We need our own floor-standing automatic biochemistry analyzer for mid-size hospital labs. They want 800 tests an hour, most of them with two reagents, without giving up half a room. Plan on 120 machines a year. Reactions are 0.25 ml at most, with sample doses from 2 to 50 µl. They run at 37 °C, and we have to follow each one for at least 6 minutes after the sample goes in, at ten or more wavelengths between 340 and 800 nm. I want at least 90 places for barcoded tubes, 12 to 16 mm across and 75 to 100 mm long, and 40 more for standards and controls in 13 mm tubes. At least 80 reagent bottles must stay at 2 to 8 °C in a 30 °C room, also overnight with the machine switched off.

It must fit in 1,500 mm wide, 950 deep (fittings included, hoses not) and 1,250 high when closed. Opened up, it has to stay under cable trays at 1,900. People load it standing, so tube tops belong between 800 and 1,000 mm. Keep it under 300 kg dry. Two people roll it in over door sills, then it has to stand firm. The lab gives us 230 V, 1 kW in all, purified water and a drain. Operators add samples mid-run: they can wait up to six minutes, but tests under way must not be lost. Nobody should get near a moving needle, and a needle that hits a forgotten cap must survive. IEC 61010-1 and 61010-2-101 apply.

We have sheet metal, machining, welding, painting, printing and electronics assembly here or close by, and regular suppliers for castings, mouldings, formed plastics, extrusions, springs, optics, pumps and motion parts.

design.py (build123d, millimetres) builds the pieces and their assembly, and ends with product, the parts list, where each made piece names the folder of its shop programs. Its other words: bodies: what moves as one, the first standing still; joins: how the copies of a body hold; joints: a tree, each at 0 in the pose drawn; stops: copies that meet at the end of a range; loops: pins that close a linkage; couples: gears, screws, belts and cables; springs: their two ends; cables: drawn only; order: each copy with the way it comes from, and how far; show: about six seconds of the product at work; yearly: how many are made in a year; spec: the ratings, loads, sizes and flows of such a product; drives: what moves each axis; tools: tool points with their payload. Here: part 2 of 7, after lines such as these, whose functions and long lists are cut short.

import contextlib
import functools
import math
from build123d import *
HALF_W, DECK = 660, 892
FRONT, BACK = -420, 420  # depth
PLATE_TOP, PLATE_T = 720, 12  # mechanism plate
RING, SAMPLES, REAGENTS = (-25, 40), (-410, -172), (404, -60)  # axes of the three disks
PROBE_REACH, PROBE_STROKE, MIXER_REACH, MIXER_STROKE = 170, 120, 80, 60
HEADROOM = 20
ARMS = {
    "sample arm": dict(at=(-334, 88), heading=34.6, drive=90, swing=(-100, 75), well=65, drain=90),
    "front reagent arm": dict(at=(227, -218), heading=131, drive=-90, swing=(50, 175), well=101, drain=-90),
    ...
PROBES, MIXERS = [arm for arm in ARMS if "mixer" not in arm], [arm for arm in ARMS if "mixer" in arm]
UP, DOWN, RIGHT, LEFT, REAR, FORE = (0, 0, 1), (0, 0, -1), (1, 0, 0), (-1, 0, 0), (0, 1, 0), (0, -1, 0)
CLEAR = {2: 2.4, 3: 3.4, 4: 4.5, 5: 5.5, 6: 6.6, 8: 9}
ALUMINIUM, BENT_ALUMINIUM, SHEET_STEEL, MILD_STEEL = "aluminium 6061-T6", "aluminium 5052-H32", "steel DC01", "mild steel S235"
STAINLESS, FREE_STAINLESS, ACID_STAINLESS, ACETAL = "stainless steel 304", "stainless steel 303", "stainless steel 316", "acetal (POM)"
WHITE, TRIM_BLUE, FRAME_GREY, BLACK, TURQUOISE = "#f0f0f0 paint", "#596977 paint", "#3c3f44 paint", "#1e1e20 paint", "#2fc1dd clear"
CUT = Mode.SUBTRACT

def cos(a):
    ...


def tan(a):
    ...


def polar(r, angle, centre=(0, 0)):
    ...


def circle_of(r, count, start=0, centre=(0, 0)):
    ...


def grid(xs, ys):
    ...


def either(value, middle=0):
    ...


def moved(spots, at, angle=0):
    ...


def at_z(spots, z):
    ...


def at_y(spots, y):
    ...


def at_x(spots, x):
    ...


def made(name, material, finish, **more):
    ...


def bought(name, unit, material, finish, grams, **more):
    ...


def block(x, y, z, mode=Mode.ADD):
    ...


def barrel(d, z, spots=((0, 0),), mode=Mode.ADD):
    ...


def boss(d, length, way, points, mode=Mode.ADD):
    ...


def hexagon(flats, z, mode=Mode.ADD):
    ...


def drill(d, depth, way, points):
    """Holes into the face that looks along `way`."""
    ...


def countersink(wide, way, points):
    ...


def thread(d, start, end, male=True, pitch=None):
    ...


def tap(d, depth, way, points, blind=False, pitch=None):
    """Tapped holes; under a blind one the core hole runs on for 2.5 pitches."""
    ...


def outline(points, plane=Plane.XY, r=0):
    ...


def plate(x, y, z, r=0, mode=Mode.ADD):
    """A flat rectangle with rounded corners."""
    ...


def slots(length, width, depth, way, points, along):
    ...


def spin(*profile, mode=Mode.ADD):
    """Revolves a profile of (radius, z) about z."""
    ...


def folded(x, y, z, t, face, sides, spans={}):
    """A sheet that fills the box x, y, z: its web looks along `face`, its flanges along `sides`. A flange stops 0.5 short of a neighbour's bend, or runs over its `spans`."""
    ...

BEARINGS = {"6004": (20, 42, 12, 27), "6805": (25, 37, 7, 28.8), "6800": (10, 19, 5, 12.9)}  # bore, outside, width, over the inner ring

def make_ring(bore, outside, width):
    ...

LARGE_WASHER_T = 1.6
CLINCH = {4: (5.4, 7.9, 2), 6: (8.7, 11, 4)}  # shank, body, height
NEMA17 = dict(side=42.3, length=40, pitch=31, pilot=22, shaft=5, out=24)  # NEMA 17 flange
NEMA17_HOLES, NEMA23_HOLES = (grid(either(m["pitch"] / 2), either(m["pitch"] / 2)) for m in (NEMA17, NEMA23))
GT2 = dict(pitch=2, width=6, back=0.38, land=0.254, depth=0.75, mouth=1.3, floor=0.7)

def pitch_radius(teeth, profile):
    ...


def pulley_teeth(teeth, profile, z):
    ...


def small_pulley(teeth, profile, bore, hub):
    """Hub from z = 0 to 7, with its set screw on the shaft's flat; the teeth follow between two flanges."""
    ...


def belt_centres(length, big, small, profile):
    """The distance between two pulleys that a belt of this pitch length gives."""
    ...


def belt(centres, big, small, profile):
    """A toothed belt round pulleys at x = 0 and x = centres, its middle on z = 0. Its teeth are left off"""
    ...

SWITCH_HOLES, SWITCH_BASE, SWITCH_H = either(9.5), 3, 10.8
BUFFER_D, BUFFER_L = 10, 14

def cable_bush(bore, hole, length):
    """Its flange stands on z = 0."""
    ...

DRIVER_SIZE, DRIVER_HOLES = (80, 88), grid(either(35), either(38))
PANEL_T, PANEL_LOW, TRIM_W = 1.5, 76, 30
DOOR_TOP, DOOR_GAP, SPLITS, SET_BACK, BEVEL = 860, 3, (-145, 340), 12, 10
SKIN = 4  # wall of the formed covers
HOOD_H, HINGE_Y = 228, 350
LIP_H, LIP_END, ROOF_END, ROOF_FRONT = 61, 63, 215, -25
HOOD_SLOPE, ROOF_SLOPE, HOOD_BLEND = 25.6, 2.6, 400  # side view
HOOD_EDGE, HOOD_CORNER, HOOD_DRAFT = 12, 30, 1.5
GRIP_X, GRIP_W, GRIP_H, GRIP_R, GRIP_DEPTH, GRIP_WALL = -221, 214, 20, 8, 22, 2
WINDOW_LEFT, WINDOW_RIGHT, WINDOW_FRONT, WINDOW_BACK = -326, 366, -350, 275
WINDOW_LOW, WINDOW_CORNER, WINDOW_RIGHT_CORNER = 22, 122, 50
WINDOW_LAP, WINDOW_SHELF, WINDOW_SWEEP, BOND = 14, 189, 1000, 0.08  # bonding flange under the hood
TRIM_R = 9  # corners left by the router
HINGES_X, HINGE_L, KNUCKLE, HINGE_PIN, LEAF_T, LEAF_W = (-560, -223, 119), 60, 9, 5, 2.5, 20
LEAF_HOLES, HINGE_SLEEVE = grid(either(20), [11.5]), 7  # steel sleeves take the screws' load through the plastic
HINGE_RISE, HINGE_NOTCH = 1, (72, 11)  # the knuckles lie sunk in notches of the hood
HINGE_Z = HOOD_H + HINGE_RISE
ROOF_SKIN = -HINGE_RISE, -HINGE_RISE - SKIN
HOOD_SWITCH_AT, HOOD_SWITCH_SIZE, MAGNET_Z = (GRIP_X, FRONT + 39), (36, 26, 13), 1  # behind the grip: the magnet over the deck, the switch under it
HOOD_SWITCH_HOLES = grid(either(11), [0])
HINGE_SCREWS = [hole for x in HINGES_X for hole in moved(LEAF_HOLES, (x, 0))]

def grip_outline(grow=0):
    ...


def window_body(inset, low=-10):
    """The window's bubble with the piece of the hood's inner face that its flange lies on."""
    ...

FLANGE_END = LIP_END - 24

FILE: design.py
def window_plan():
    left, front, flange_end, lap_end = WINDOW_LEFT - WINDOW_LAP, WINDOW_FRONT - WINDOW_LAP, FLANGE_END, ROOF_END - 22
    with BuildSketch() as plan:
        Polygon((left, front), (flange_end, front), (flange_end, WINDOW_FRONT), (WINDOW_RIGHT + 30, WINDOW_FRONT), (WINDOW_RIGHT + 30, WINDOW_BACK), (ROOF_END + 0.5, WINDOW_BACK),
                (ROOF_END + 0.5, ROOF_FRONT - 0.5), (lap_end, ROOF_FRONT - 0.5), (lap_end, ROOF_FRONT + 25), (left, ROOF_FRONT + 25), align=None)
        fillet(plan.vertices().filter_by(lambda v: abs(v.X - flange_end) + abs(v.Y - WINDOW_FRONT) < 0.01), TRIM_R + 1)
        fillet(plan.vertices().filter_by(lambda v: abs(v.Y - ROOF_FRONT + 0.5) < 0.01), TRIM_R)
    return plan.sketch


@made("Window", "acrylic", TURQUOISE)
def make_window():
    with BuildPart() as window:
        add(window_body(0))
        add(window_body(SKIN), mode=CUT)
        with BuildSketch(Plane.XY.offset(WINDOW_LOW)):
            add(window_plan())
        extrude(amount=HOOD_H, mode=Mode.INTERSECT)
    return window.part


@made("Grip", "PA12", "#77797c paint")
def make_grip():
    """The finger pocket, glued behind the notch in the hood's lip. Its shelf carries the magnet of the hood switch."""
    (x, y), (length, width, h) = HOOD_SWITCH_AT, HOOD_SWITCH_SIZE
    with BuildPart() as grip:
        with BuildSketch(Plane.XZ.offset(-FRONT)), Locations((GRIP_X, 0)):
            add(grip_outline(12))
        extrude(amount=-SKIN - 3)
        with BuildSketch(Plane.XZ.offset(-FRONT)), Locations((GRIP_X, 0)):
            add(grip_outline(GRIP_WALL))
        extrude(amount=-GRIP_DEPTH - GRIP_WALL)
        with BuildSketch(Plane.XZ.offset(-FRONT)), Locations((GRIP_X, 0)):
            add(grip_outline())
        extrude(amount=-GRIP_DEPTH, mode=CUT)
        extrude(outline([(FRONT + SKIN + 0.5 * tan(HOOD_DRAFT), 0.5), (FRONT + 40, 0.5), (FRONT + 40, 50), (FRONT + SKIN + 50 * tan(HOOD_DRAFT), 50)], Plane.YZ), amount=HALF_W, both=True, mode=Mode.INTERSECT)
        block(either(length / 2, x), (FRONT + GRIP_DEPTH + 1, y + width / 2), (MAGNET_Z + h, GRIP_H + GRIP_WALL))
        drill(2.3, GRIP_H, DOWN, at_z(moved(HOOD_SWITCH_HOLES, HOOD_SWITCH_AT), MAGNET_Z + h))
    return grip.part


MAGNET_COUNTERBORE = 6


@bought("Hood magnet", "coded magnet for a safety switch, 36 x 26 x 13", "PBT and ferrite", "#c0281e plastic", 20)
def make_hood_magnet():
    length, width, h = HOOD_SWITCH_SIZE
    with BuildPart() as magnet:
        plate(either(length / 2), either(width / 2), (0, h), 2)
        drill(3.2, h, DOWN, at_z(HOOD_SWITCH_HOLES, 0))
        drill(6.2, MAGNET_COUNTERBORE, DOWN, at_z(HOOD_SWITCH_HOLES, 0))
    return magnet.part


@bought("Hood switch", "coded magnetic safety switch 36 x 26 x 13, 24 V, two channels that close within 8 mm of the magnet, inserts M4", "PBT", "#c0281e plastic", 25)
def make_hood_switch():
    length, width, h = HOOD_SWITCH_SIZE
    with BuildPart() as switch:
        plate(either(length / 2), either(width / 2), (-h, 0), 2)
        tap(4, 10, UP, at_z(HOOD_SWITCH_HOLES, 0))
    return switch.part


# ---------------------------------------------------------------- frame under the roof, hinges and gas springs (y and z from the hinges' axis)
STIFFENER_T, STIFFENER_X, STIFFENER_Y, STIFFENER_BAR, STIFFENER_RIM = 2.5, (-620, 183), (-345, -4.5), 55, 20
CLIPS_X, CLIP_Y, CLIP_W, CLIP_T = (-265, -72, 122), STIFFENER_Y[0] + 9, 24, 10
HOOD_SWING, WALL_T = 60, 3
# The springs give 23 N m against the shut hood's 27, and 21 N m against the open one's 17: it stays at both ends.
# At the stop they stand at their full length, so they are fitted without load.
STRUT_FOOT, STRUT_TOP = (-35, -48), (-242, -29)  # ball on the rear wall, ball on the hood in the roof's tilt
STRUT_TIP = moved([STRUT_TOP], (0, 0), ROOF_SLOPE)[0]
STRUT_SHORT = math.dist(STRUT_FOOT, STRUT_TIP)
STIFFENER_Z = ROOF_SKIN[1] - STIFFENER_T
QUADRANT_R, QUADRANT_TOP, HOOK_R, HOOK_L = 56, -14, 63, 11
CLIP_STUDS = grid(CLIPS_X, [CLIP_Y])


def cheek():
    """A side of the hood frame. Its quadrant runs through a notch in the rear wall, and the hook catches behind the wall when the hood is open."""
    (front, back), top, (y, z) = STIFFENER_Y, ROOF_SKIN[1], STRUT_TOP
    bend, rim = top - 2 * STIFFENER_T, top - STIFFENER_RIM
    root = WALL_T, -math.sqrt(QUADRANT_R ** 2 - WALL_T ** 2)
    hook = moved([root, (WALL_T, -HOOK_R), (WALL_T + HOOK_L, 3 - HOOK_R)], (0, 0), HOOD_SWING - ROOF_SLOPE)
    with BuildSketch(Plane.YZ) as side:
        with BuildLine():
            Polyline(*hook, (hook[-1][0], QUADRANT_TOP), (back, QUADRANT_TOP), (back, bend), (front, bend), (front, rim), (y - 24, rim), (y - 12, z - 12),
                     (y + 100, z - 12), (0, -QUADRANT_R))
            RadiusArc((0, -QUADRANT_R), hook[0], -QUADRANT_R)
        make_face()
    return side.sketch


@made("Hood frame", SHEET_STEEL, BLACK)
def make_hood_frame():
    t, top, (left, right) = STIFFENER_T, ROOF_SKIN[1], STIFFENER_X
    middle = (left + right) / 2
    with BuildPart() as frame:
        folded(STIFFENER_X, STIFFENER_Y, (top - STIFFENER_RIM, top), t, UP, (LEFT, RIGHT))
        for x in (left, right - t):
            extrude(Pos(x, 0, 0) * cheek(), amount=t, dir=RIGHT)
        for x in ((left + STIFFENER_BAR, middle - STIFFENER_BAR / 2), (middle + STIFFENER_BAR / 2, right - STIFFENER_BAR)):
            plate(x, (STIFFENER_Y[0] + STIFFENER_BAR, STIFFENER_Y[1] - STIFFENER_BAR), (STIFFENER_Z, top), 30, CUT)
        drill(CLINCH[6][0], right - left, RIGHT, [(right, *STRUT_TOP)])
        drill(CLINCH[4][0], t, UP, at_z([(x, -y) for x, y in HINGE_SCREWS], top))
        drill(4, t, UP, at_z(CLIP_STUDS, top))
    return frame.part


@made("Window clip", "PA12", "black plastic")
def make_window_clip():
    """Bears on the hood frame with z = 0, and on the window's flange with its step."""
    with BuildPart() as clip:
        plate(either(CLIP_W / 2), (-28, 8), (-CLIP_T, 0), 4)
        block(either(CLIP_W), (-30, -10), (STIFFENER_T - SKIN - BOND, 0), CUT)
        chamfer(clip.edges().group_by(Axis.Z)[0], 2)
        drill(CLEAR[4], CLIP_T, UP, [(0, 0, 0)])
    return clip.part


# Shut, the gas springs push the hood off the wall with 470 N: at most 240 N on a hinge.
HINGE = "heavy butt hinge 60 x 40 x 2.5, pin 5, stainless, 2 screws a leaf, 600 N each"


def leaf(side, knuckles):
    r, pitch, z = KNUCKLE / 2, HINGE_L / 5, (-HINGE_RISE, LEAF_T - HINGE_RISE)
    block(either(HINGE_L / 2), (side * (r + 0.2), side * LEAF_W), z)
    for k in knuckles:
        x = either(pitch / 2 - 0.075 * (side < 0), k * pitch)
        block(x, (0, side * (r + 0.3)), z)
        boss(KNUCKLE, x[1] - x[0], RIGHT, [(x[0], 0, 0)])
    drill(CLEAR[4], LEAF_T, UP, [(x, side * y, z[1]) for x, y in LEAF_HOLES])


@bought("Fixed leaf", HINGE, STAINLESS, "#5a5c60 paint", 40)
def make_fixed_leaf():
    with BuildPart() as fixed:
        leaf(1, (-2, 0, 2))
        boss(HINGE_PIN, HINGE_L, RIGHT, [(-HINGE_L / 2, 0, 0)])
    return fixed.part


@bought("Moving leaf", HINGE, STAINLESS, "#5a5c60 paint", 26)
def make_moving_leaf():
    with BuildPart() as moving:
        leaf(-1, (-1, 1))
        boss(HINGE_PIN + 0.06, HINGE_L, RIGHT, [(-HINGE_L / 2, 0, 0)], CUT)
    return moving.part


@bought("Hinge sleeve", "spacer sleeve 4.2 x 7 x 4", STAINLESS, "stainless steel", 0.8)
def make_hinge_sleeve():
    return make_ring(4.2, HINGE_SLEEVE, SKIN)


STRUT = "gas spring 6/15, stroke 100, length 265, 200 N, ball sockets"
STRUT_L = 265  # length extended, between the balls' middles
STRUT_STROKE = 100  # stroke
STRUT_ROD = 6  # rod diameter
STRUT_TUBE = 15  # tube diameter
STRUT_BODY = 130  # tube length
STRUT_BALL = 8  # ball diameter
STRUT_RISE = 9  # ball's middle above the bracket
STRUT_HEAD = 13  # socket's outer diameter
STRUT_SHANK = 8  # socket's shank diameter
STRUT_END = 16  # ball's middle to the shank's end
STRUT_TH = 6  # stud's thread
STRUT_TL = 10  # length of the stud's thread
STRUT_HEX = 8  # across the stud's flats


def strut_helper(x, way):
    with BuildPart() as socket:  # a ball socket at x, its shank pointing along way
        with Locations((x, 0, STRUT_RISE - 0.3 * STRUT_BALL)):
            Cylinder(STRUT_HEAD / 2, STRUT_BALL, align=(Align.CENTER, Align.CENTER, Align.MIN))
        fillet(socket.faces().sort_by(Axis.Z)[-1].edges(), 0.15 * STRUT_BALL)
        with Locations(Location((x + way * 0.4 * STRUT_HEAD, 0, STRUT_RISE), (0, 90 * way, 0))):
            Cylinder(STRUT_SHANK / 2, STRUT_END - 0.4 * STRUT_HEAD, align=(Align.CENTER, Align.CENTER, Align.MIN))
        with Locations((x, 0, STRUT_RISE)):
            Sphere(STRUT_BALL / 2 + 0.1, mode=Mode.SUBTRACT)
    return socket.part


@bought("Strut tube stud", STRUT, "zinc steel", "zinc steel", 6, threads=[{"male": True, "d": STRUT_TH, "pitch": 1, "from": [0, 0, 0], "to": [0, 0, -STRUT_TL]}])
def make_strut_tube_stud():
    up, down = (Align.CENTER, Align.CENTER, Align.MIN), (Align.CENTER, Align.CENTER, Align.MAX)
    with BuildPart() as stud:
        with BuildSketch():
            RegularPolygon(STRUT_HEX / 2, 6, major_radius=False)
        extrude(amount=0.35 * STRUT_RISE)
        Cylinder(0.27 * STRUT_BALL, STRUT_RISE, align=up)
        Cylinder(STRUT_TH / 2, STRUT_TL, align=down)
        with Locations((0, 0, STRUT_RISE)):
            Sphere(STRUT_BALL / 2)
    return stud.part


@bought("Strut tube", STRUT, MILD_STEEL, "black paint", 70)
def make_strut_tube():
    with BuildPart() as tube:
        with Locations(Location((STRUT_END, 0, STRUT_RISE), (0, 90, 0))):
            Cylinder(STRUT_TUBE / 2, STRUT_BODY, align=(Align.CENTER, Align.CENTER, Align.MIN))
        fillet(tube.faces().sort_by(Axis.X)[0].edges(), 0.2 * STRUT_TUBE)
        fillet(tube.faces().sort_by(Axis.X)[-1].edges(), 0.1 * STRUT_TUBE)
        with Locations(Location((STRUT_END + STRUT_BODY - 0.6 * STRUT_TUBE, 0, STRUT_RISE), (0, 90, 0))):
            Torus(STRUT_TUBE / 2 + 0.6, 1.2, mode=Mode.SUBTRACT)  # the groove rolled in to hold the rod's guide
        with Locations(Location((STRUT_END + STRUT_BODY, 0, STRUT_RISE), (0, 90, 0))):
            Cylinder(STRUT_ROD / 2 + 0.1, STRUT_BODY - 6, align=(Align.CENTER, Align.CENTER, Align.MAX), mode=Mode.SUBTRACT)
        add(strut_helper(0, 1))
    return tube.part


@bought("Strut rod", STRUT, "steel C35", "chrome", 36)
def make_strut_rod():
    with BuildPart() as rod:
        with Locations(Location((STRUT_L - STRUT_END, 0, STRUT_RISE), (0, 90, 0))):
            Cylinder(STRUT_ROD / 2, STRUT_L - 2 * STRUT_END - 8 - STRUT_STROKE, align=(Align.CENTER, Align.CENTER, Align.MAX))  # its inner end stops short of the tube's end when pushed in
        add(strut_helper(STRUT_L, -1))
    return rod.part


@bought("Strut rod stud", STRUT, "zinc steel", "zinc steel", 6, threads=[{"male": True, "d": STRUT_TH, "pitch": 1, "from": [STRUT_L, 0, 0], "to": [STRUT_L, 0, -STRUT_TL]}])
def make_strut_rod_stud():
    with BuildPart() as stud:
        add(make_strut_tube_stud().moved(Location((STRUT_L, 0, 0))))
    return stud.part


# ---------------------------------------------------------------- rear wall and its cover
WALL_X, WALL_BACK, COVER_DRAFT, NOTCH_PLAY = (-644, 199), 404, 1, 1.5
COVER_SHOULDER, COVER_STEP = 140, 4
WALL_POSTS = grid((-570, -250, -40, 90), (364, 392))
STRUT_BRACKET_T, STRUT_BRACKET_HOLES = 4, grid([24], either(9))  # inward from the stud's seat, and along z
STUD_WASHER = (6.4, 18, LARGE_WASHER_T)  # seats a ball stud's hexagon over the clinch nut's hole
BALL_RISE = STRUT_RISE + STUD_WASHER[2]
COVER_SCREWS, COVER_NOTCH = grid((-600, -390, -50, 165), [385]), (68, 46)
STRUT_SEATS = [(x + way[0] * (STIFFENER_T + 2 * BALL_RISE), way) for x, way in zip(STIFFENER_X, (RIGHT, LEFT))]


@made("Rear wall", SHEET_STEEL, BLACK)
def make_rear_wall():
    t, top = WALL_T, HOOD_H - SKIN
    notches = [(x - NOTCH_PLAY, x + STIFFENER_T + NOTCH_PLAY) for x in (STIFFENER_X[0], STIFFENER_X[1] - STIFFENER_T)]
    with BuildPart() as wall:
        folded(WALL_X, (HINGE_Y, WALL_BACK), (0, top), t, FORE, (UP, DOWN, LEFT, RIGHT), {UP: [(notches[0][1], notches[1][0])]})
        for x in notches:
            block(x, (HINGE_Y, HINGE_Y + t), (HINGE_Z - QUADRANT_R - NOTCH_PLAY, top), CUT)
        drill(CLINCH[4][0], t, UP, at_z(moved(HINGE_SCREWS, (0, HINGE_Y)) + COVER_SCREWS, top))
        drill(CLEAR[4], t, UP, at_z(WALL_POSTS, t))
        drill(CLEAR[4], t, FORE, [(x + way[0] * inward, HINGE_Y, HINGE_Z + STRUT_FOOT[1] + z) for x, way in STRUT_SEATS for inward, z in STRUT_BRACKET_HOLES])
    return wall.part


@made("Strut bracket", SHEET_STEEL, BLACK)
def make_strut_bracket():
    """The stud's seat is x = 0, the wall y = 0."""
    t = STRUT_BRACKET_T
    with BuildPart() as bracket:
        folded((0, 34), (STRUT_FOOT[0] - 12, 0), either(16), t, REAR, [LEFT])
        tap(4, t, REAR, at_y(STRUT_BRACKET_HOLES, 0))
        drill(CLINCH[6][0], t, LEFT, [(0, STRUT_FOOT[0], 0)])
    return bracket.part


@functools.cache
def cover_body(inset, low=-10):
    """Its left side steps in at a shoulder, which shows beside the hood."""
    grow = -low * tan(COVER_DRAFT) - inset
    with BuildPart() as body:
        for left, top, edge in ((-HALF_W + COVER_STEP, HOOD_H, HOOD_EDGE), (-HALF_W, COVER_SHOULDER, SKIN + 1)):
            with BuildPart() as tier:
                extrude(outline(grid([left - grow], (BACK + grow, HINGE_Y - 24 - grow)) + grid([ROOF_END + 4 + grow], (HINGE_Y - 24 - grow, BACK + grow)), Plane.XY.offset(low), HOOD_EDGE + 8 + grow),
                        amount=top - inset - low, taper=COVER_DRAFT)
                fillet(tier.edges().group_by(Axis.Z)[-1], edge - inset)
    return body.part


def cover_notches():
    """The cover passes round the hinges, and comes off without them."""
    with BuildSketch() as notches, Locations(*grid(HINGES_X, [HINGE_Y])):
        RectangleRounded(*COVER_NOTCH, 6)
    return notches.sketch


@made("Hinge pad", STAINLESS, "stainless steel")
def make_hinge_pad():
    """Lies between a fixed leaf and the rear wall, as thick as the cover."""
    with BuildPart() as pad:
        plate(either(HINGE_L / 2), (KNUCKLE / 2 + 0.5, LEAF_W), (0, SKIN), 1)
        drill(CLEAR[4], SKIN, UP, at_z(LEAF_HOLES, SKIN))
    return pad.part


@made("Rear cover", "ABS", WHITE)
def make_rear_cover():
    with BuildPart() as cover:
        add(cover_body(0))
        add(cover_body(SKIN), mode=CUT)
        block(either(HALF_W + 10), (HINGE_Y + 2, BACK + 10), (0.5, HOOD_H + 1), Mode.INTERSECT)
        extrude(cover_notches(), amount=HOOD_H + 1, dir=UP, mode=CUT)
        drill(CLEAR[4], SKIN, UP, at_z(COVER_SCREWS, HOOD_H))
        countersink(9, UP, at_z(COVER_SCREWS, HOOD_H))
    return cover.part


CORNER_X, CORNER_Y, CORNER_H, CORNER_FOOT, CORNER_T = (ROOF_END + 2, WINDOW_RIGHT - 6), (WINDOW_BACK + 2, HINGE_Y), 218, 38, 2
CORNER_POSTS = grid((250, 330), [298])


@made("Corner guard", BENT_ALUMINIUM, WHITE)
def make_corner_guard():
    """Stands on the deck, and closes the back of the window and the side of the shut hood to 2 mm"""
    t = CORNER_T
    with BuildPart() as guard:
        folded(CORNER_X, CORNER_Y, (0, CORNER_H), t, FORE, (LEFT, DOWN))
        block((CORNER_X[0] + 2 * t, CORNER_X[1]), (CORNER_Y[0] + CORNER_FOOT, CORNER_Y[1]), (0, t), CUT)
        fillet(guard.edges().filter_by(Axis.Y).group_by(Axis.X)[-1].sort_by(Axis.Z)[-1], HOOD_EDGE)
        drill(CLEAR[4], t, UP, at_z(CORNER_POSTS, t))
    return guard.part


# ================================================================ deck and lids (z = 0 on the deck)
DECK_HALF = 624.5  # it lies on the router's table, and a seal fills the 5.5 up to each trim
DECK_BAND, DECK_EDGE, DECK_STEP = 30, 12, 20
RIM_H, RIM_SLOPE, RIM_W = 2.5, 18, 3  # raised rims keep spills out of the openings
RING_OPENING, TRAY_OPENING, SHAFT_OPENING, COLLAR_R, WELL_COLLAR_R = 207, 190, 16, 12, 17
LID_SEAT = 11  # from a lid's edge in to the top of the rim whose foot centres it within 0.3
DECK_SEAM = either(0.3, 318)  # hood and rear wall stand on the rear deck, and stay on when the deck is lifted for service
LID_RIM, LID_DOME, LID_WALL, LID_DRAFT = 11, 19, 3, 5
LID_R = {"Reagent lid": 209, "Sample lid": 204}
WELL_W, WELL_OFFSET = 14, 13
WASH_POST, WASH_TUBES = (0, 290), (-90, 300)
PEGS = {"Sample lid": polar(LID_R["Sample lid"] + 1, 125, SAMPLES), "Reagent lid": polar(LID_R["Reagent lid"] + 1, 60, REAGENTS)}  # a screw's head clocks each lid
DECK_POSTS = [(-545, -358), (-180, -365), (90, -365), (560, -365), (100, -260), (-205, -112), (-200, 200), *grid((-560, -200, 80, 560), [298])]
REAR_DECK_POSTS = grid((280, 560), [370])
SAMPLE_CIRCLES, REAGENT_CIRCLES = (172, 151, 130), (170, 120)


def reach_of(arm):
    return MIXER_REACH if "mixer" in arm else PROBE_REACH


def crossing(arm, centre, radius):
    """Where, within its swing, an arm's tool meets a circle of a disk: the arm's angle, and the place's angle on the disk."""
    at, reach, (low, high) = ARMS[arm]["at"], reach_of(arm), ARMS[arm]["swing"]
    apart, toward = math.dist(at, centre), math.degrees(math.atan2(centre[1] - at[1], centre[0] - at[0]))
    aside = math.degrees(math.acos((apart ** 2 + reach ** 2 - radius ** 2) / (2 * apart * reach)))
    angle = min((low + (toward + s * aside - low) % 360 for s in (1, -1)), key=lambda a: abs(a - ARMS[arm]["well"]))
    x, y = polar(reach, angle, at)
    return angle, math.degrees(math.atan2(y - centre[1], x - centre[0]))


WELLS = {arm: (polar(reach_of(arm), facts["well"], facts["at"]), facts["drain"]) for arm, facts in ARMS.items()}
DRAINS = {arm: polar(WELL_OFFSET, way, at) for arm, (at, way) in WELLS.items()}
WELL_MIDDLES = {arm: polar(WELL_OFFSET / 2, way, at) for arm, (at, way) in WELLS.items()}
SHAFTS = [facts["at"] for facts in ARMS.values()] + [WASH_POST]


@functools.cache
def deck_body(inset, low=-DECK_BAND - 10):
    grow = (-DECK_BAND - low) * tan(HOOD_DRAFT) - inset
    half, front, step = DECK_HALF + grow, FRONT - grow, SPLITS[1] - 4 + grow * tan(math.degrees(math.atan2(SET_BACK, DECK_STEP)) / 2)
    with BuildPart() as body:
        with BuildSketch(Plane.XY.offset(low)) as plan:
            Polygon((-half, front), (step, front), (step + DECK_STEP, front + SET_BACK), (half, front + SET_BACK), (half, BACK + grow), (-half, BACK + grow), align=None)
            fillet(plan.vertices().filter_by(lambda v: abs(v.X - step - DECK_STEP) < 0.01), DECK_EDGE - grow)
            fillet(plan.vertices().filter_by(lambda v: abs(v.X) > half - 0.01 or v.Y < front + 0.01), DECK_EDGE + 3 + grow)
        extrude(amount=-inset - low, taper=HOOD_DRAFT)
        fillet(body.edges().group_by(Axis.Z)[-1], DECK_EDGE - inset)
        seats = [([centre], r - LID_SEAT) for centre, r in zip((REAGENTS, SAMPLES), LID_R.values())]
        for centres, r in (([RING], RING_OPENING + RIM_W), *seats, (SHAFTS, COLLAR_R), (WELL_MIDDLES.values(), WELL_COLLAR_R)):
            top = r - inset * tan(RIM_SLOPE / 2)
            with Locations(*at_z(centres, RIM_H / 2 - inset)):
                Cone(top + RIM_H / tan(RIM_SLOPE), top, RIM_H)
    return body.part


def deck_openings():
    with BuildSketch() as openings:
        for centres, r in (([RING], RING_OPENING), ([REAGENTS, SAMPLES], TRAY_OPENING), (SHAFTS, SHAFT_OPENING / 2)):
            with Locations(*centres):
                Circle(r)
        for arm, (_, way) in WELLS.items():
            with Locations(WELL_MIDDLES[arm]):
                SlotCenterToCenter(WELL_OFFSET, WELL_W + 1.5, rotation=way)
        SlotCenterPoint((WASH_TUBES[0], DECK_SEAM[0]), WASH_TUBES, 32)  # open to the seam: the washer's tubes stay connected
    return openings.sketch


def deck_skin(y):
    add(deck_body(0))
    add(deck_body(SKIN), mode=CUT)
    block(either(HALF_W), y, (-DECK_BAND, 10), Mode.INTERSECT)


@made("Deck", "ABS", WHITE)
def make_deck():
    sunk = DECK_POSTS + moved(HOOD_SWITCH_HOLES, HOOD_SWITCH_AT)
    with BuildPart() as deck:
        deck_skin((FRONT - 10, DECK_SEAM[0]))
        extrude(deck_openings(), amount=10, both=True, mode=CUT)
        drill(CLEAR[4], SKIN, UP, at_z([*sunk, *CORNER_POSTS, *PEGS.values()], 0))
        countersink(9, UP, at_z(sunk, 0))
    return deck.part


@made("Rear deck", "ABS", WHITE)
def make_rear_deck():
    with BuildPart() as deck:
        deck_skin((DECK_SEAM[1], BACK + 10))
        drill(CLEAR[4], SKIN, UP, at_z(REAR_DECK_POSTS + WALL_POSTS, 0))
        countersink(9, UP, at_z(REAR_DECK_POSTS, 0))
    return deck.part


SEAL_TOP, SEAL_SQUEEZE = -0.5, 1
DECK_SEAL = "silicone sponge edge profile 18 x 29, self-adhesive, cut to length"


def deck_seal(way, y):
    """Stuck to the deck's side, it fills the round of the edge and presses on the side panel's flange. Its ends are filled out with sealant"""
    with BuildPart() as seal:
        block(sorted((way[0] * (DECK_HALF - DECK_EDGE), way[0] * (HALF_W - TRIM_W + SEAL_SQUEEZE))), y, (-DECK_BAND, SEAL_TOP))
        add(deck_body(0), mode=CUT)
    return seal.part


@bought("Left deck seal", DECK_SEAL + " 737", "foam", "white rubber", 75)
def make_left_deck_seal():
    return deck_seal(LEFT, (FRONT + 1, DECK_SEAM[0]))


@bought("Right deck seal", DECK_SEAL + " 725", "foam", "white rubber", 74)
def make_right_deck_seal():
    return deck_seal(RIGHT, (FRONT + SET_BACK + 1, DECK_SEAM[0]))


@bought("Left rear seal", DECK_SEAL + " 101, left", "foam", "white rubber", 11)
def make_left_rear_seal():
    return deck_seal(LEFT, (DECK_SEAM[0], BACK - 1))


@bought("Right rear seal", DECK_SEAL + " 101, right", "foam", "white rubber", 11)
def make_right_rear_seal():
    return deck_seal(RIGHT, (DECK_SEAM[0], BACK - 1))


@functools.cache
def lid_body(name, inset, low=-10):
    r, rim = LID_R[name] - inset / cos(LID_DRAFT), LID_RIM - inset
    with BuildPart() as body:
        with BuildSketch(Plane.XZ) as section:
            with BuildLine():
                wall = Polyline((0, LID_DOME - inset), (0, low), (r - low * tan(LID_DRAFT), low), (r - rim * tan(LID_DRAFT), rim))
                TangentArc(wall @ 0, wall @ 1, tangent=RIGHT)
            make_face()
            fillet(section.vertices().sort_by(Axis.Y)[-2], LID_WALL + 1 - inset)
        revolve(axis=Axis.Z)
    return body.part


def needle_ways(name):
    """Where the needles pass a lid, seen from its middle."""
    centre, arms, circles = (REAGENTS, PROBES[1:], REAGENT_CIRCLES) if name == "Reagent lid" else (SAMPLES, PROBES[:1], SAMPLE_CIRCLES)
    return [polar(r, crossing(arm, centre, r)[1]) for arm in arms for r in circles]


def lid_cuts(name):
    """The ways of the needles, and the bites for the peg and for the rinse wells beside the reagents"""
    centre = REAGENTS if name == "Reagent lid" else SAMPLES
    with BuildSketch() as cuts:
        with Locations(*needle_ways(name)):
            Circle(9)
        with Locations((-centre[0], -centre[1])):
            with Locations(PEGS[name]):
                Circle(6)
            if name == "Reagent lid":
                with Locations(*[WELL_MIDDLES[arm] for arm in PROBES[1:]]):
                    Circle(26)
    return cuts.sketch


def lid(name):
    with BuildPart() as dome:
        add(lid_body(name, 0))
        add(lid_body(name, LID_WALL), mode=CUT)
        barrel(2 * LID_R[name] + 10, (0, LID_DOME + 1), mode=Mode.INTERSECT)
        extrude(lid_cuts(name), amount=LID_DOME + 1, mode=CUT)
    return dome.part


@made("Reagent lid", "ABS", WHITE)
def make_reagent_lid():
    return lid("Reagent lid")


@made("Sample lid", "ABS", WHITE)
def make_sample_lid():
    return lid("Sample lid")


LID_FOAM_Z = (-4.5, 10.5)


@made("Lid foam", "foam", "black rubber")
def make_lid_foam():
    """Glued into the reagent lid, it plugs the mouth of the cold tub's jacket"""
    with BuildPart() as plug:
        barrel(2 * TUB_R - 1, LID_FOAM_Z)
        barrel(15, LID_FOAM_Z, needle_ways("Reagent lid"), CUT)
    return plug.part


# Sills close the gap under the window's edge: they stand inside the window, and overlap it by 6
SILL_H, SILL_T, SILL_IN = WINDOW_LOW + 6, 5, SKIN + 4  # SILL_IN: from the window's outer face
SILL_X, SILL_Y, SILL_R = WINDOW_RIGHT - SILL_IN, WINDOW_FRONT + SILL_IN, WINDOW_RIGHT_CORNER - SILL_IN


def deck_sill(y):
    """Follows the window's front and right side, and leaves out the reagent lid."""
    with BuildPart() as sill:
        plate(either(SILL_X), (SILL_Y, BACK), (0, SILL_H), SILL_R)
        plate(either(SILL_X - SILL_T), (SILL_Y + SILL_T, BACK - SILL_T), (0, SILL_H), SILL_R - SILL_T, CUT)
        block((LIP_END - 13, HALF_W), y, (-1, SILL_H + 1), Mode.INTERSECT)
        barrel(2 * LID_R["Reagent lid"] + 4, (-1, SILL_H + 1), [REAGENTS], CUT)
    return sill.part


@made("Front sill", "ABS", WHITE)
def make_front_sill():
    return deck_sill((FRONT, REAGENTS[1]))


@made("Rear sill", "ABS", WHITE)
def make_rear_sill():
    return deck_sill((REAGENTS[1], WINDOW_BACK))


@made("Lid sill", "ABS", WHITE)
def make_lid_sill():
    """Catches behind the shut window, so that the reagent lid can't be drawn out."""
    x, r = SILL_X - REAGENTS[0], LID_R["Reagent lid"]
    with BuildPart() as sill:
        block((x - SILL_T, x), either(r), (LID_RIM - 3, SILL_H))
        barrel(2 * r - 4, (0, SILL_H + 1), mode=Mode.INTERSECT)
        add(lid_body("Reagent lid", 0), mode=CUT)
    return sill.part


POST_FLATS, POST_STUD, POST_TAP = 10, 10, 12


def hex_post(length):
    """Screwed into the mechanism plate by its stud"""
    with BuildPart() as post:
        hexagon(POST_FLATS, (0, length))
        spin((0, 0), (2.3, 0), (2.3, -2), (3, -2), (3, 0.7 - POST_STUD), (2.3, -POST_STUD), (0, -POST_STUD))
        thread(6, (0, 0, -2), (0, 0, -POST_STUD))
        tap(4, POST_TAP, UP, [(0, 0, length)], blind=True)
    return post.part


@made("Deck post", FREE_STAINLESS, "stainless steel")
def make_deck_post():
    return hex_post(DECK - SKIN - PLATE_TOP)


# ================================================================ arm drive, the same for probes and mixers (z = 0 on the mechanism plate, the shaft on the z axis)
SPLINE_D, SPLINE_BORE, SPLINE_NUT_D, SPLINE_NUT_L, SPLINE_END_D = 12, 6, 21, 35, 10
SWING_TEETH, PINION_TEETH, SWING_BELT = 80, 20, 280
SWING_CENTRES = belt_centres(SWING_BELT, SWING_TEETH, PINION_TEETH, GT2)
SWING_BELT_Z, HUB_TOP, HUB_FOOT, HUB_SET_Z, HUB_BORE = 17.5, 22, -31, 9.5, 13
ARM_WINDOW_X, ARM_WINDOW_Y = (-26, 112), (-43, 51)
HEAD_PLATE_X, HEAD_PLATE_Y, HEAD_PLATE_LAP, ARM_PLATE_T = (-38, 124), (-32, 46), 2, 4  # it laps over its window in the mechanism plate all round
ARM_FIXINGS = grid((-32, 118), (-24, 38))
BLOCK_HALF, BLOCK_H, SIDE_X = 23, 18, 28
BLOCK_SCREWS, SIDE_SCREWS = grid(either(17.5), either(17.5)), grid(either(16), [-12])
SIDE_Y, BELT_X, BELT_Y, IDLER_Z = (-40, 48), 13.5, 26, -50
FOOT_HIGH, FOOT_HALF, FOOT_REAR = -80, 12, 24  # the foot block's middle at the top of the lift, its half height, its face toward the side plate
FOOT_Z = FOOT_HIGH - HEADROOM
CLAMP_Y = BELT_Y - pitch_radius(PINION_TEETH, GT2) - GT2["back"]
CLAMP_SCREWS, RETAINER_SCREWS = grid(either(6.7, BELT_X), [0]), [(-6, 13.5), (15, -7)]
LIFT_SWITCH, SWING_SWITCH = (-26, FOOT_HIGH + 10), (0, HUB_FOOT - 0.5)
SPRING_X, SPRING_Y, SPRING_TOP, SPRING_FOOT, SPRING_POST_D = -10, -32, -12, -108, 3
HANGER_W, HANGER_SCREWS = 10, grid([SPRING_X], either(6))
FOOT_FRONT = HANGER_W - BLOCK_HALF
BALANCE_LENGTH = SPRING_TOP - FOOT_Z - SPRING_FOOT - SPRING_POST_D
ARM_BOARD = (4, -94)
CODE_SCREWS, HOME_SLOT = circle_of(10.3, 3), 165  # the home slot lies so far round from the needle, and passes the switch within the swing


def lift_motor_z(stroke):
    return FOOT_HIGH - stroke - 26


def buffer_levels(stroke):
    return FOOT_HIGH + FOOT_HALF + BUFFER_D / 2, FOOT_HIGH - stroke - FOOT_HALF - BUFFER_D / 2


@made("Head plate", ALUMINIUM, "aluminium")
def make_head_plate():
    t = ARM_PLATE_T
    with BuildPart() as head:
        plate(HEAD_PLATE_X, HEAD_PLATE_Y, (0, t), 5)
        plate(*[(low - HEAD_PLATE_LAP, high + HEAD_PLATE_LAP) for low, high in (ARM_WINDOW_X, ARM_WINDOW_Y)], (0, t), 3)
        drill(33, t, UP, [(0, 0, t)])  # its rim keeps the outer rings in their seat
        drill(CLEAR[3], t, UP, at_z(BLOCK_SCREWS, t))
        drill(CLEAR[4], t, UP, at_z(ARM_FIXINGS, t))
        slots(NEMA17["pilot"] + 2.2, NEMA17["pilot"] + 0.2, t, UP, [(SWING_CENTRES, 0, t)], RIGHT)  # the motor slides to tighten the belt
        slots(6, 4, t, UP, [(SWING_CENTRES + x, y, t) for x, y in NEMA17_HOLES], RIGHT)
    return head.part


@made("Bearing block", ALUMINIUM, "aluminium")
def make_bearing_block():
    _, outside, width, _ = BEARINGS["6805"]
    with BuildPart() as seat:
        block((-BLOCK_HALF, SIDE_X), either(BLOCK_HALF), (-BLOCK_H, 0))
        drill(outside, 2 * width, UP, [(0, 0, 0)])
        spin((0, 0), (outside / 2 + 0.5, 0), (outside / 2, -0.5), (0, -0.5), mode=CUT)
        drill(33, BLOCK_H, UP, [(0, 0, 0)])
        tap(3, 7, UP, at_z(BLOCK_SCREWS, 0), blind=True)
        tap(4, 8, RIGHT, at_x(SIDE_SCREWS, SIDE_X), blind=True)
        tap(3, 4, FORE, [(SPRING_X, -BLOCK_HALF, SPRING_TOP)], blind=True)
    return seat.part

def side_plate(stroke):
    t, outer, motor = ARM_PLATE_T, SIDE_X + ARM_PLATE_T, lift_motor_z(stroke)
    with BuildPart() as side:
        extrude(outline([(SIDE_Y[0], motor - 24), (SIDE_Y[1], motor - 24), (SIDE_Y[1], 0), (SIDE_Y[0], 0)], Plane.YZ.offset(SIDE_X), 3), amount=t, dir=RIGHT)
        drill(CLEAR[4], t, RIGHT, at_x(SIDE_SCREWS, outer))
        slots(stroke + 13, 10.2, t, RIGHT, [(outer, 0, FOOT_HIGH - stroke / 2)], UP)  # track of the roller
        slots(NEMA17["pilot"] + 2.2, NEMA17["pilot"] + 0.2, t, RIGHT, [(outer, BELT_Y, motor)], UP)
        slots(6, 4, t, RIGHT, [(outer, BELT_Y + y, motor + z) for y, z in NEMA17_HOLES], UP)
        tap(4, t, RIGHT, [(outer, BELT_Y, IDLER_Z)])
        tap(3, t, RIGHT, [(outer, 0, z) for z in buffer_levels(stroke)])
        tap(3, t, RIGHT, [(outer, LIFT_SWITCH[0] + s, LIFT_SWITCH[1]) for s in SWITCH_HOLES] + [(outer, SWING_SWITCH[0], SWING_SWITCH[1] + s) for s in SWITCH_HOLES])
        tap(3, t, RIGHT, [(outer, ARM_BOARD[0] + y, ARM_BOARD[1] + z) for y, z in DRIVER_HOLES])
    return side.part


@made("Probe side plate", ALUMINIUM, "aluminium")
def make_probe_side_plate():
    return side_plate(PROBE_STROKE)


@made("Mixer side plate", ALUMINIUM, "aluminium")
def make_mixer_side_plate():
    return side_plate(MIXER_STROKE)


@made("Swing hub", FREE_STAINLESS, "stainless steel")
def make_swing_hub():
    bore, _, width, _ = BEARINGS["6805"]
    r, nut_r, seat = bore / 2, SPLINE_NUT_D / 2, HUB_TOP - SPLINE_NUT_L
    with BuildPart() as hub:
        spin((HUB_BORE / 2, HUB_FOOT), (13.7, HUB_FOOT), (14.2, HUB_FOOT + 0.5), (14.2, -2 * width), (r, -2 * width), (r, HUB_TOP - 0.5), (r - 0.5, HUB_TOP),
             (nut_r + 0.5, HUB_TOP), (nut_r, HUB_TOP - 0.5), (nut_r, seat), (HUB_BORE / 2, seat))
        drill(4.1, 3, LEFT, [(-r, 0, HUB_SET_Z)])  # the pulley's set screw passes into the nut's keyway
        tap(3, 6, DOWN, at_z(CODE_SCREWS, HUB_FOOT), blind=True)
    return hub.part


SWING_PULLEY_HUB = 40


@bought("Swing pulley", "timing pulley GT2, 80 teeth, 6 mm belt, bore 25", "aluminium 6061", "aluminium", 48)
def make_swing_pulley():
    with BuildPart() as pulley:
        barrel(28.4, (0, 6))
        barrel(SWING_PULLEY_HUB, (6, 14))
        pulley_teeth(SWING_TEETH, GT2, (14, 21))
        barrel(BEARINGS["6805"][0], (0, 21), mode=CUT)
        tap(4, 8, LEFT, [(-SWING_PULLEY_HUB / 2, 0, HUB_SET_Z)])
    return pulley.part


@bought("Arm pinion", "timing pulley GT2, 20 teeth, 6 mm belt, bore 5", "aluminium 6061", "aluminium", 6)
def make_arm_pinion():
    return small_pulley(PINION_TEETH, GT2, NEMA17["shaft"], 16)


@bought("Swing belt", "timing belt round-tooth 2 mm, 6 wide, endless, 280 long, 140 teeth", "rubber", "black rubber", 2, flexible=True)
def make_swing_belt():
    return belt(SWING_CENTRES, SWING_TEETH, PINION_TEETH, GT2)


@bought("Probe lift belt", "timing belt round-tooth 2 mm, 6 wide, endless, 392 long, 196 teeth", "rubber", "black rubber", 3, flexible=True)
def make_probe_lift_belt():
    return belt(IDLER_Z - lift_motor_z(PROBE_STROKE), PINION_TEETH, PINION_TEETH, GT2)


@bought("Mixer lift belt", "timing belt round-tooth 2 mm, 6 wide, endless, 272 long, 136 teeth", "rubber", "black rubber", 2, flexible=True)
def make_mixer_lift_belt():
    return belt(IDLER_Z - lift_motor_z(MIXER_STROKE), PINION_TEETH, PINION_TEETH, GT2)


@bought("Idler", "timing idler GT2, 20 teeth, on two ball bearings, bore 5", "aluminium 6061", "aluminium", 5)
def make_idler():
    with BuildPart() as idler:
        barrel(18, (-4.5, -3.5))
        pulley_teeth(PINION_TEETH, GT2, (-3.5, 3.5))
        barrel(18, (3.5, 4.5))
        barrel(5.05, either(4.5), mode=CUT)
    return idler.part


IDLER_SPACER = SIDE_X - BELT_X - 4.5


@bought("Idler pin", "shoulder screw 5 x 19, M4, hexagon socket", "steel", "black steel", 5)
def make_idler_pin():
    shoulder = IDLER_SPACER + 9.2
    with BuildPart() as pin:
        spin((0, -ARM_PLATE_T), (2, -ARM_PLATE_T), (2, 0), (2.5, 0), (2.5, shoulder), (4.5, shoulder), (4.5, shoulder + 3.5), (0, shoulder + 3.5))
        hexagon(2.5, (shoulder + 1, shoulder + 3.5), CUT)
        thread(4, (0, 0, 0), (0, 0, -ARM_PLATE_T))
    return pin.part


@bought("Idler spacer", "spacer sleeve 5.2 x 8 x 10", "aluminium", "aluminium", 0.8)
def make_idler_spacer():
    return make_ring(5.2, 8, IDLER_SPACER)


CODE_T = 1


def slotted_disk(r, count, width, depth, t=CODE_T):
    """A code disk: slots round the rim, one of them wider to mark home."""
    barrel(2 * r, (0, t))
    block(either(depth, r), either(0.8 * width), (0, t), CUT)
    with PolarLocations(r, count):
        Box(2 * depth, width, 4 * t, mode=CUT)


@made("Swing code disk", STAINLESS, "black steel")
def make_swing_code_disk():
    with BuildPart() as disk:
        slotted_disk(23.5, 24, 2, 5)
        drill(HUB_BORE, CODE_T, UP, [(0, 0, CODE_T)])
        drill(3.2, CODE_T, UP, at_z(moved(CODE_SCREWS, (0, 0), -HOME_SLOT), CODE_T))
    return disk.part


SPLINE_GROOVE, SPLINE_GROOVE_R = 2.4, 6.4  # the two ball tracks and their distance from the axis
HEAD_SEAT, HEAD_FLAT = (SPLINE_D - 0.03, 20), (SPLINE_D / 2 - 1, 14)  # the head slips onto the ground end, and its set screw clocks it on the flat


def spline_shaft(top):
    """z = 0 is the shoulder that stands on the foot bearings."""
    end, r, seat = -2 * FOOT_HALF - 7, HEAD_SEAT[0] / 2, top - HEAD_SEAT[1]
    with BuildPart() as shaft:
        spin((SPLINE_BORE / 2, end), (SPLINE_END_D / 2, end), (SPLINE_END_D / 2, 0), (SPLINE_D / 2, 0), (SPLINE_D / 2, seat), (r, seat), (r, top - 0.5), (r - 0.5, top), (SPLINE_BORE / 2, top))
        block((-SPLINE_D, -HEAD_FLAT[0]), either(SPLINE_D), (top - HEAD_FLAT[1], top), CUT)
        barrel(SPLINE_GROOVE, (0, top), grid([0], either(SPLINE_GROOVE_R)), CUT)
        thread(SPLINE_END_D, (0, 0, end + 9), (0, 0, end), pitch=0.75)
    return shaft.part


PROBE_Z, MIXER_Z = 1022, 954  # undersides of the beams
BEAM_T, BEAM_STOP = 4, 1
PROBE_SPLINE, MIXER_SPLINE = "hollow ball spline 12 x 422 with nut 21 x 35, ends machined: M10x0.75, flat", "hollow ball spline 12 x 354 with nut 21 x 35, ends machined: M10x0.75, flat"


@bought("Probe spline shaft", PROBE_SPLINE, "bearing steel", "chrome", 270)
def make_probe_spline_shaft():
    return spline_shaft(PROBE_Z + BEAM_STOP - PLATE_TOP - FOOT_Z - FOOT_HALF)


@bought("Mixer spline shaft", MIXER_SPLINE, "bearing steel", "chrome", 226)
def make_mixer_spline_shaft():
    return spline_shaft(MIXER_Z + BEAM_STOP - PLATE_TOP - FOOT_Z - FOOT_HALF)


def spline_nut():
    z = (HUB_TOP - SPLINE_NUT_L, HUB_TOP)
    with BuildPart() as sleeve:
        barrel(SPLINE_NUT_D, z)
        barrel(SPLINE_D + 0.06, z, mode=CUT)
        barrel(SPLINE_GROOVE - 0.06, z, grid([0], either(SPLINE_GROOVE_R)))  # the rows of balls
        block((-SPLINE_NUT_D, 1.5 - SPLINE_NUT_D / 2), either(2.02), either(7, HUB_SET_Z), CUT)
    return sleeve.part


@bought("Probe spline nut", PROBE_SPLINE, "bearing steel", "ground steel", 52)
def make_probe_spline_nut():
    return spline_nut()


@bought("Mixer spline nut", MIXER_SPLINE, "bearing steel", "ground steel", 52)
def make_mixer_spline_nut():
    return spline_nut()


@made("Foot block", ALUMINIUM, "aluminium")
def make_foot_block():
    _, outside, width, _ = BEARINGS["6800"]
    fin, h = either(0.9, LIFT_SWITCH[0]), FOOT_HALF
    with BuildPart() as foot:
        extrude(outline([(-15, FOOT_FRONT), (4, FOOT_FRONT), (4, fin[0]), (FOOT_REAR - 0.5, fin[0]), (FOOT_REAR - 0.5, fin[1]), (10, fin[1]), (10, FOOT_FRONT), (FOOT_REAR, FOOT_FRONT), (FOOT_REAR, CLAMP_Y), (-15, CLAMP_Y)],
                        Plane.XY.offset(-h)), amount=2 * h, dir=UP)  # the fin breaks the home switch's beam
        fillet(foot.edges().filter_by(Axis.Z).filter_by(lambda e: round(e.center().X) in (4, 10) and e.center().Y > fin[0] + 0.1), 3.2)
        drill(outside, 2 * width, UP, [(0, 0, h)])
        spin((0, h), (outside / 2 + 0.5, h), (outside / 2, h - 0.5), (0, h - 0.5), mode=CUT)
        drill(16, 2 * h, UP, [(0, 0, h)])
        tap(3, 6, UP, at_z(RETAINER_SCREWS, h), blind=True)
        tap(3, 6, REAR, at_y(CLAMP_SCREWS, CLAMP_Y), blind=True)
        tap(3, 6, RIGHT, [(FOOT_REAR, 0, 0)], blind=True)
        tap(3, 5, FORE, at_y(HANGER_SCREWS, FOOT_FRONT), blind=True)
    return foot.part


@made("Spring hanger", ALUMINIUM, "aluminium")
def make_spring_hanger():
    """Hangs from the foot block, so that the balance spring is long and still pulls at the top of the lift."""
    with BuildPart() as hanger:
        block(either(HANGER_W / 2, SPRING_X), (-BLOCK_HALF, FOOT_FRONT), (SPRING_FOOT - 6, FOOT_HALF))
        drill(CLEAR[3], HANGER_W, FORE, at_y(HANGER_SCREWS, -BLOCK_HALF))
        tap(3, HANGER_W, FORE, [(SPRING_X, -BLOCK_HALF, SPRING_FOOT)])
    return hanger.part


RETAINER_T = 1.5


@made("Foot retainer", STAINLESS, "stainless steel")
def make_foot_retainer():
    with BuildPart() as retainer:
        extrude(outline([(-13, -12), (19, -12), (19, -2), (12, 5), (12, 18), (-13, 18)], r=2), amount=RETAINER_T, dir=UP)
        drill(16, RETAINER_T, UP, [(0, 0, RETAINER_T)])
        drill(CLEAR[3], RETAINER_T, UP, at_z(RETAINER_SCREWS, RETAINER_T))
    return retainer.part


FOOT_SLEEVE = 2 * FOOT_HALF - 2 * BEARINGS["6800"][2] + 0.5


@made("Foot sleeve", FREE_STAINLESS, "stainless steel")
def make_foot_sleeve():
    with BuildPart() as sleeve:
        barrel(12.8, (0, FOOT_SLEEVE))
        barrel(SPLINE_END_D + 0.1, (0, FOOT_SLEEVE), mode=CUT)
    return sleeve.part


CLAMP_T, CHANNEL, CLAMP_GROOVE = 4, (6.6, 0.55), (1.2, 0.8)  # width and depth
CLAMP_GROOVES = [k * GT2["pitch"] for k in range(-3, 4)]


@made("Belt clamp", ALUMINIUM, "aluminium")
def make_belt_clamp():
    """z = 0 lies on the foot block; the belt runs along y in the channel, its teeth in the grooves."""
    with BuildPart() as clamp:
        block(either(10.5), either(8), (0, CLAMP_T))
        block(either(CHANNEL[0] / 2), either(8), (0, CHANNEL[1]), CUT)
        for y in CLAMP_GROOVES:
            plate(either(CHANNEL[0] / 2), either(CLAMP_GROOVE[0] / 2, y), (0, CHANNEL[1] + CLAMP_GROOVE[1]), 0.5, CUT)
        drill(CLEAR[3], CLAMP_T, UP, [(x - BELT_X, 0, CLAMP_T) for x, _ in CLAMP_SCREWS])
    return clamp.part


@bought("Guide roller", "cam follower 10 x 7, stud M3", "bearing steel", "ground steel", 4.5)
def make_guide_roller():
    with BuildPart() as roller:
        spin((0, -5), (1.5, -5), (1.5, 0), (3.4, 0), (3.4, 1), (5, 1), (5, 8), (0, 8))
        hexagon(2, (6, 8), CUT)
        thread(3, (0, 0, 0), (0, 0, -5))
    return roller.part


@bought("Spring post", "spring anchor post M3, 15 long", FREE_STAINLESS, "stainless steel", 1)
def make_spring_post():
    reach = -SPRING_Y - BLOCK_HALF
    with BuildPart() as post:
        spin((0, -3.5), (1.5, -3.5), (1.5, 0), (0, 0))
        hexagon(5.5, (0, 1))
        barrel(SPRING_POST_D, (0, reach + 5))
        barrel(5, (reach + 5, reach + 6))
        thread(3, (0, 0, 0), (0, 0, -3.5))
    return post.part


BALANCE_SPRING = dict(wire=0.9, outer=13, active_coils=58, free_length=75, fitted_length=BALANCE_LENGTH, ends="hooks")  # pulls 5.5 N at the top and 12 N at the bottom: without power the needle rises


def coil(wire, outer, fitted_length, **_):
    return make_ring(outer - 2 * wire, outer, fitted_length)


@made("Balance spring", STAINLESS, "stainless steel")
def make_balance_spring():
    return coil(**BALANCE_SPRING)


# ================================================================ arm heads (z = 0 under the beam, the needle toward +x)
SHELL_WALL, SHELL_FLOOR = 1.5, 2
# Reach; radii of the cover at shaft and needle; hub's diameter and drop; seam, back and hump above z = 0; where the hump starts; cover screws
PROBE_HEAD = dict(reach=PROBE_REACH, ends=(17.5, 15.5), hub=30, drop=18, seam=12, back=22, hump=30, rise=100, screws=(28, 92), mouth=14.4)
MIXER_HEAD = dict(reach=MIXER_REACH, ends=(15, 13), hub=25, drop=14, seam=8, back=18, hump=30, rise=38, screws=(22, 42), mouth=16)
HUB_SET_DROP, BEAM_WAY = -8, 9
NOSE_SCREW, GUSSET_X, GUSSET_Y, GUSSET_DROP = (PROBE_REACH - 17, 0), (14, 42), (4, 6), 14  # under a probe's shell: the screw behind the needle, and two ribs at the hub
PROBE_BOARD_X, PROBE_BOARD_SIZE, PROBE_BOARD_Z, PROBE_BOARD_T = 131, (64, 26), BEAM_T + 2, 1.2
PROBE_BOARD_HOLES, PROBE_PLUG, PROBE_PAD = [(-27, 0), (14, 0)], (-17, 0), (23, 8)
GUIDE_THREAD, GUIDE_TOP, GUIDE_TIP = 10, 9.5, -20
# From 400 mm/s the lift stops within 3.7 of a strike: 0.8 to trip, 0.8 in the driver's 2 ms, 2.1 to brake.
HOLDER_D, HOLDER_COLLAR, HOLDER_TOP, CRASH_TRAVEL, SPRING_SEAT = 5, (GUIDE_TIP, GUIDE_TIP + 2), 15, 7, -2
NEEDLE_D, NEEDLE_TIP, NEEDLE_TOP = 1.6, 905 - PROBE_Z, HOLDER_TOP + 1
NEEDLE_BORES, SAMPLE_POINT = {"Reagent": 0.8, "Sample": 0.5}, (0.8, 5, 15)  # the sample needle's point: diameter, length, and where its cone ends
UNION_TOP, UNION_PORT = 19, (-12, 0, 16.6)
STIR_MOTOR_D, STIR_MOTOR_L, STIR_SCREWS, STIR_SHAFT, PADDLE_D = 16, 19, either(5.5), 2, 1.5
COUPLING, PADDLE_TIP, PADDLE_TOP = (-15, -2.5), 906 - MIXER_Z, -8.5


def beam(reach, hub, drop, screws, **_):
    """The hub on the spline shaft with the bar that carries the tool; called inside BuildPart."""
    with BuildSketch() as bar:
        with Locations((reach / 2, 0)):
            SlotCenterToCenter(reach, 18)
        Circle(hub / 2)
        fillet(bar.vertices().filter_by(lambda v: 0 < v.X < hub / 2 - 0.1), 6)
    extrude(bar.sketch, amount=BEAM_T)
    barrel(hub, (-drop, 0))
    drill(SPLINE_D, drop + BEAM_STOP, DOWN, [(0, 0, -drop)])
    countersink(SPLINE_D + 1, DOWN, [(0, 0, -drop)])
    drill(BEAM_WAY, BEAM_T, UP, [(0, 0, BEAM_T)])  # tube and cable come up here
    tap(4, (hub - SPLINE_D) / 2 + 0.4, LEFT, [(-hub / 2, 0, HUB_SET_DROP)])
    drill(CLEAR[3], BEAM_T, UP, [(x, 0, BEAM_T) for x in screws])


@bought("Beam bush", "cable bush for a 9 hole, bore 7", "PA66", "black plastic", 0.2)
def make_beam_bush():
    return cable_bush(7, BEAM_WAY, BEAM_T - BEAM_STOP - 0.2)


@made("Probe beam", ALUMINIUM, "aluminium")
def make_probe_beam():
    posts = [(PROBE_BOARD_X + x, y) for x, y in PROBE_BOARD_HOLES]
    with BuildPart() as bar:
        beam(**PROBE_HEAD)
        barrel(6, (BEAM_T, PROBE_BOARD_Z), posts)
        tap(3, PROBE_BOARD_Z, UP, at_z(posts, PROBE_BOARD_Z))
        tap(3, BEAM_T, UP, [(*NOSE_SCREW, BEAM_T)])
        barrel(GUIDE_THREAD + 3, (BEAM_T, GUIDE_TOP - 0.5), [(PROBE_REACH, 0)])
        tap(GUIDE_THREAD, GUIDE_TOP - 0.5, UP, [(PROBE_REACH, 0, GUIDE_TOP - 0.5)], pitch=1)
    return bar.part


@made("Mixer beam", ALUMINIUM, "aluminium")
def make_mixer_beam():
    with BuildPart() as bar:
        beam(**MIXER_HEAD)
        drill(6, BEAM_T, UP, [(MIXER_REACH, 0, BEAM_T)])
        drill(2.2, BEAM_T, UP, [(MIXER_REACH + x, 0, BEAM_T) for x in STIR_SCREWS])
    return bar.part


def head_plan(reach, ends, inset, z):
    a = math.degrees(math.asin((ends[0] - ends[1]) / reach))
    with BuildSketch(Plane.XY.offset(z)) as plan:
        with BuildLine():
            root = CenterArc((0, 0), ends[0] - inset, 90 - a, 180 + 2 * a)
            tip = CenterArc((reach, 0), ends[1] - inset, a - 90, 180 - 2 * a)
            Line(root @ 1, tip @ 0)
            Line(tip @ 1, root @ 0)
        make_face()
    return plan.sketch


def head_shell(reach, ends, hub, seam, screws, mouth, **_):
    with BuildPart() as shell:
        extrude(head_plan(reach, ends, 0, -SHELL_FLOOR), amount=seam + SHELL_FLOOR, dir=UP)
        fillet(shell.edges().group_by(Axis.Z)[0], 1.5)
        extrude(head_plan(reach, ends, SHELL_WALL, 0), amount=seam, dir=UP, mode=CUT)
        drill(hub + 0.6, SHELL_FLOOR, UP, [(0, 0, 0)])
        drill(mouth, SHELL_FLOOR, UP, [(reach, 0, 0)])
        drill(CLEAR[3], SHELL_FLOOR, UP, [(x, 0, 0) for x in screws])
    return shell.part


def head_crown(inset, reach, ends, seam, back, hump, rise, **_):
    """The cover as a solid: a flat back that swells into a hump over the tool."""
    crest = reach - 10
    with BuildPart() as crown:
        extrude(head_plan(reach, ends, inset, seam), amount=hump, dir=UP)
        with BuildSketch(Plane.XZ):
            with BuildLine():
                level = Line((-ends[0] - 1, back - inset), (rise, back - inset))
                hollow = TangentArc(level @ 1, ((rise + crest) / 2, (back + hump) / 2 - inset), tangent=RIGHT)
                swell = TangentArc(hollow @ 1, (crest, hump - inset), tangent=hollow % 1)
                nose = TangentArc(swell @ 1, (reach + ends[1] + 1, hump - 4.5 - inset), tangent=RIGHT)
                Polyline(nose @ 1, (reach + ends[1] + 1, 0), (-ends[0] - 1, 0), level @ 0)
            make_face()
        extrude(amount=ends[0] + 1, both=True, mode=Mode.INTERSECT)
        tops, walls = crown.faces().filter_by(lambda f: f.normal_at().Z > 0.1), crown.faces().filter_by(lambda f: abs(f.normal_at().Z) < 0.01).edges()
        fillet([e for e in tops.edges() if e in walls], 5 - inset)
    return crown.part


def head_cover(head):
    room = head_crown(SHELL_WALL, **head)
    with BuildPart() as cover:
        add(head_crown(0, **head))
        add(room, mode=CUT)
        barrel(7, (BEAM_T, head["back"] - 0.5), grid(head["screws"], [0]))
        drill(2.3, 10, DOWN, [(x, 0, BEAM_T) for x in head["screws"]])
    return cover.part


@made("Probe shell", "PA12", WHITE)
def make_probe_shell():
    plain, (root, end), low = head_shell(**PROBE_HEAD), GUSSET_X, -SHELL_FLOOR - GUSSET_DROP
    with BuildPart() as shell:
        add(plain)
        for y in (GUSSET_Y[0], -GUSSET_Y[1]):
            extrude(outline([(root, -SHELL_FLOOR), (end, -SHELL_FLOOR), (root + 3, low), (root, low)], Plane.XZ.offset(-y)), amount=GUSSET_Y[1] - GUSSET_Y[0], dir=REAR)
        drill(PROBE_HEAD["hub"] + 0.6, -low, UP, [(0, 0, 0)])
        drill(CLEAR[3], SHELL_FLOOR, UP, [(*NOSE_SCREW, 0)])
    return shell.part


@made("Probe cover", "PA12", WHITE)
def make_probe_cover():
    return head_cover(PROBE_HEAD)


@made("Mixer shell", "PA12", WHITE)
def make_mixer_shell():
    return head_shell(**MIXER_HEAD)


@made("Mixer cover", "PA12", WHITE)
def make_mixer_cover():
    return head_cover(MIXER_HEAD)


@made("Probe guide", ACETAL, "white plastic")
def make_probe_guide():
    """Insulates the needle for level sensing; the step in its bore ends the crash travel."""
    r, stop = GUIDE_THREAD / 2, HOLDER_COLLAR[1] + CRASH_TRAVEL
    with BuildPart() as guide:
        spin((4.25, GUIDE_TIP), (5.7, GUIDE_TIP), (7, -2), (7, 0), (r - 0.7, 0), (r - 0.7, 1.6), (r, 1.6), (r, GUIDE_TOP - 0.7), (r - 0.7, GUIDE_TOP),
             (HOLDER_D / 2 + 0.05, GUIDE_TOP), (HOLDER_D / 2 + 0.05, SPRING_SEAT), (3.7, SPRING_SEAT), (3.7, stop), (4.25, stop))
        thread(GUIDE_THREAD, (0, 0, GUIDE_TOP), (0, 0, 1.6), pitch=1)
    return guide.part


@made("Needle holder", FREE_STAINLESS, "stainless steel")
def make_needle_holder():
    low, high, top = *HOLDER_COLLAR, HOLDER_TOP
    with BuildPart() as holder:
        spin((1.25, low), (4, low), (4, high), (HOLDER_D / 2, high), (HOLDER_D / 2, GUIDE_TOP), (1.5, GUIDE_TOP), (1.5, GUIDE_TOP + 1.1), (2, GUIDE_TOP + 1.1), (2, top - 0.5), (1.5, top),
             (NEEDLE_D / 2 + 0.025, top), (NEEDLE_D / 2 + 0.025, top - 12), (1.25, top - 12))
        thread(4, (0, 0, top), (0, 0, GUIDE_TOP + 1.1))
    return holder.part


@made("Reagent needle", ACID_STAINLESS, "stainless steel")
def make_reagent_needle():
    """Needle and tube take 25 kPa of suction at the syringe's full 0.5 ml a second."""
    with BuildPart() as needle:
        barrel(NEEDLE_D, (NEEDLE_TIP, NEEDLE_TOP))
        barrel(NEEDLE_BORES["Reagent"], (NEEDLE_TIP, NEEDLE_TOP), mode=CUT)
    return needle.part


def sample_point():
    d, straight, cone = SAMPLE_POINT
    return [(d / 2, NEEDLE_TIP), (d / 2, NEEDLE_TIP + straight), (NEEDLE_D / 2, NEEDLE_TIP + cone)]
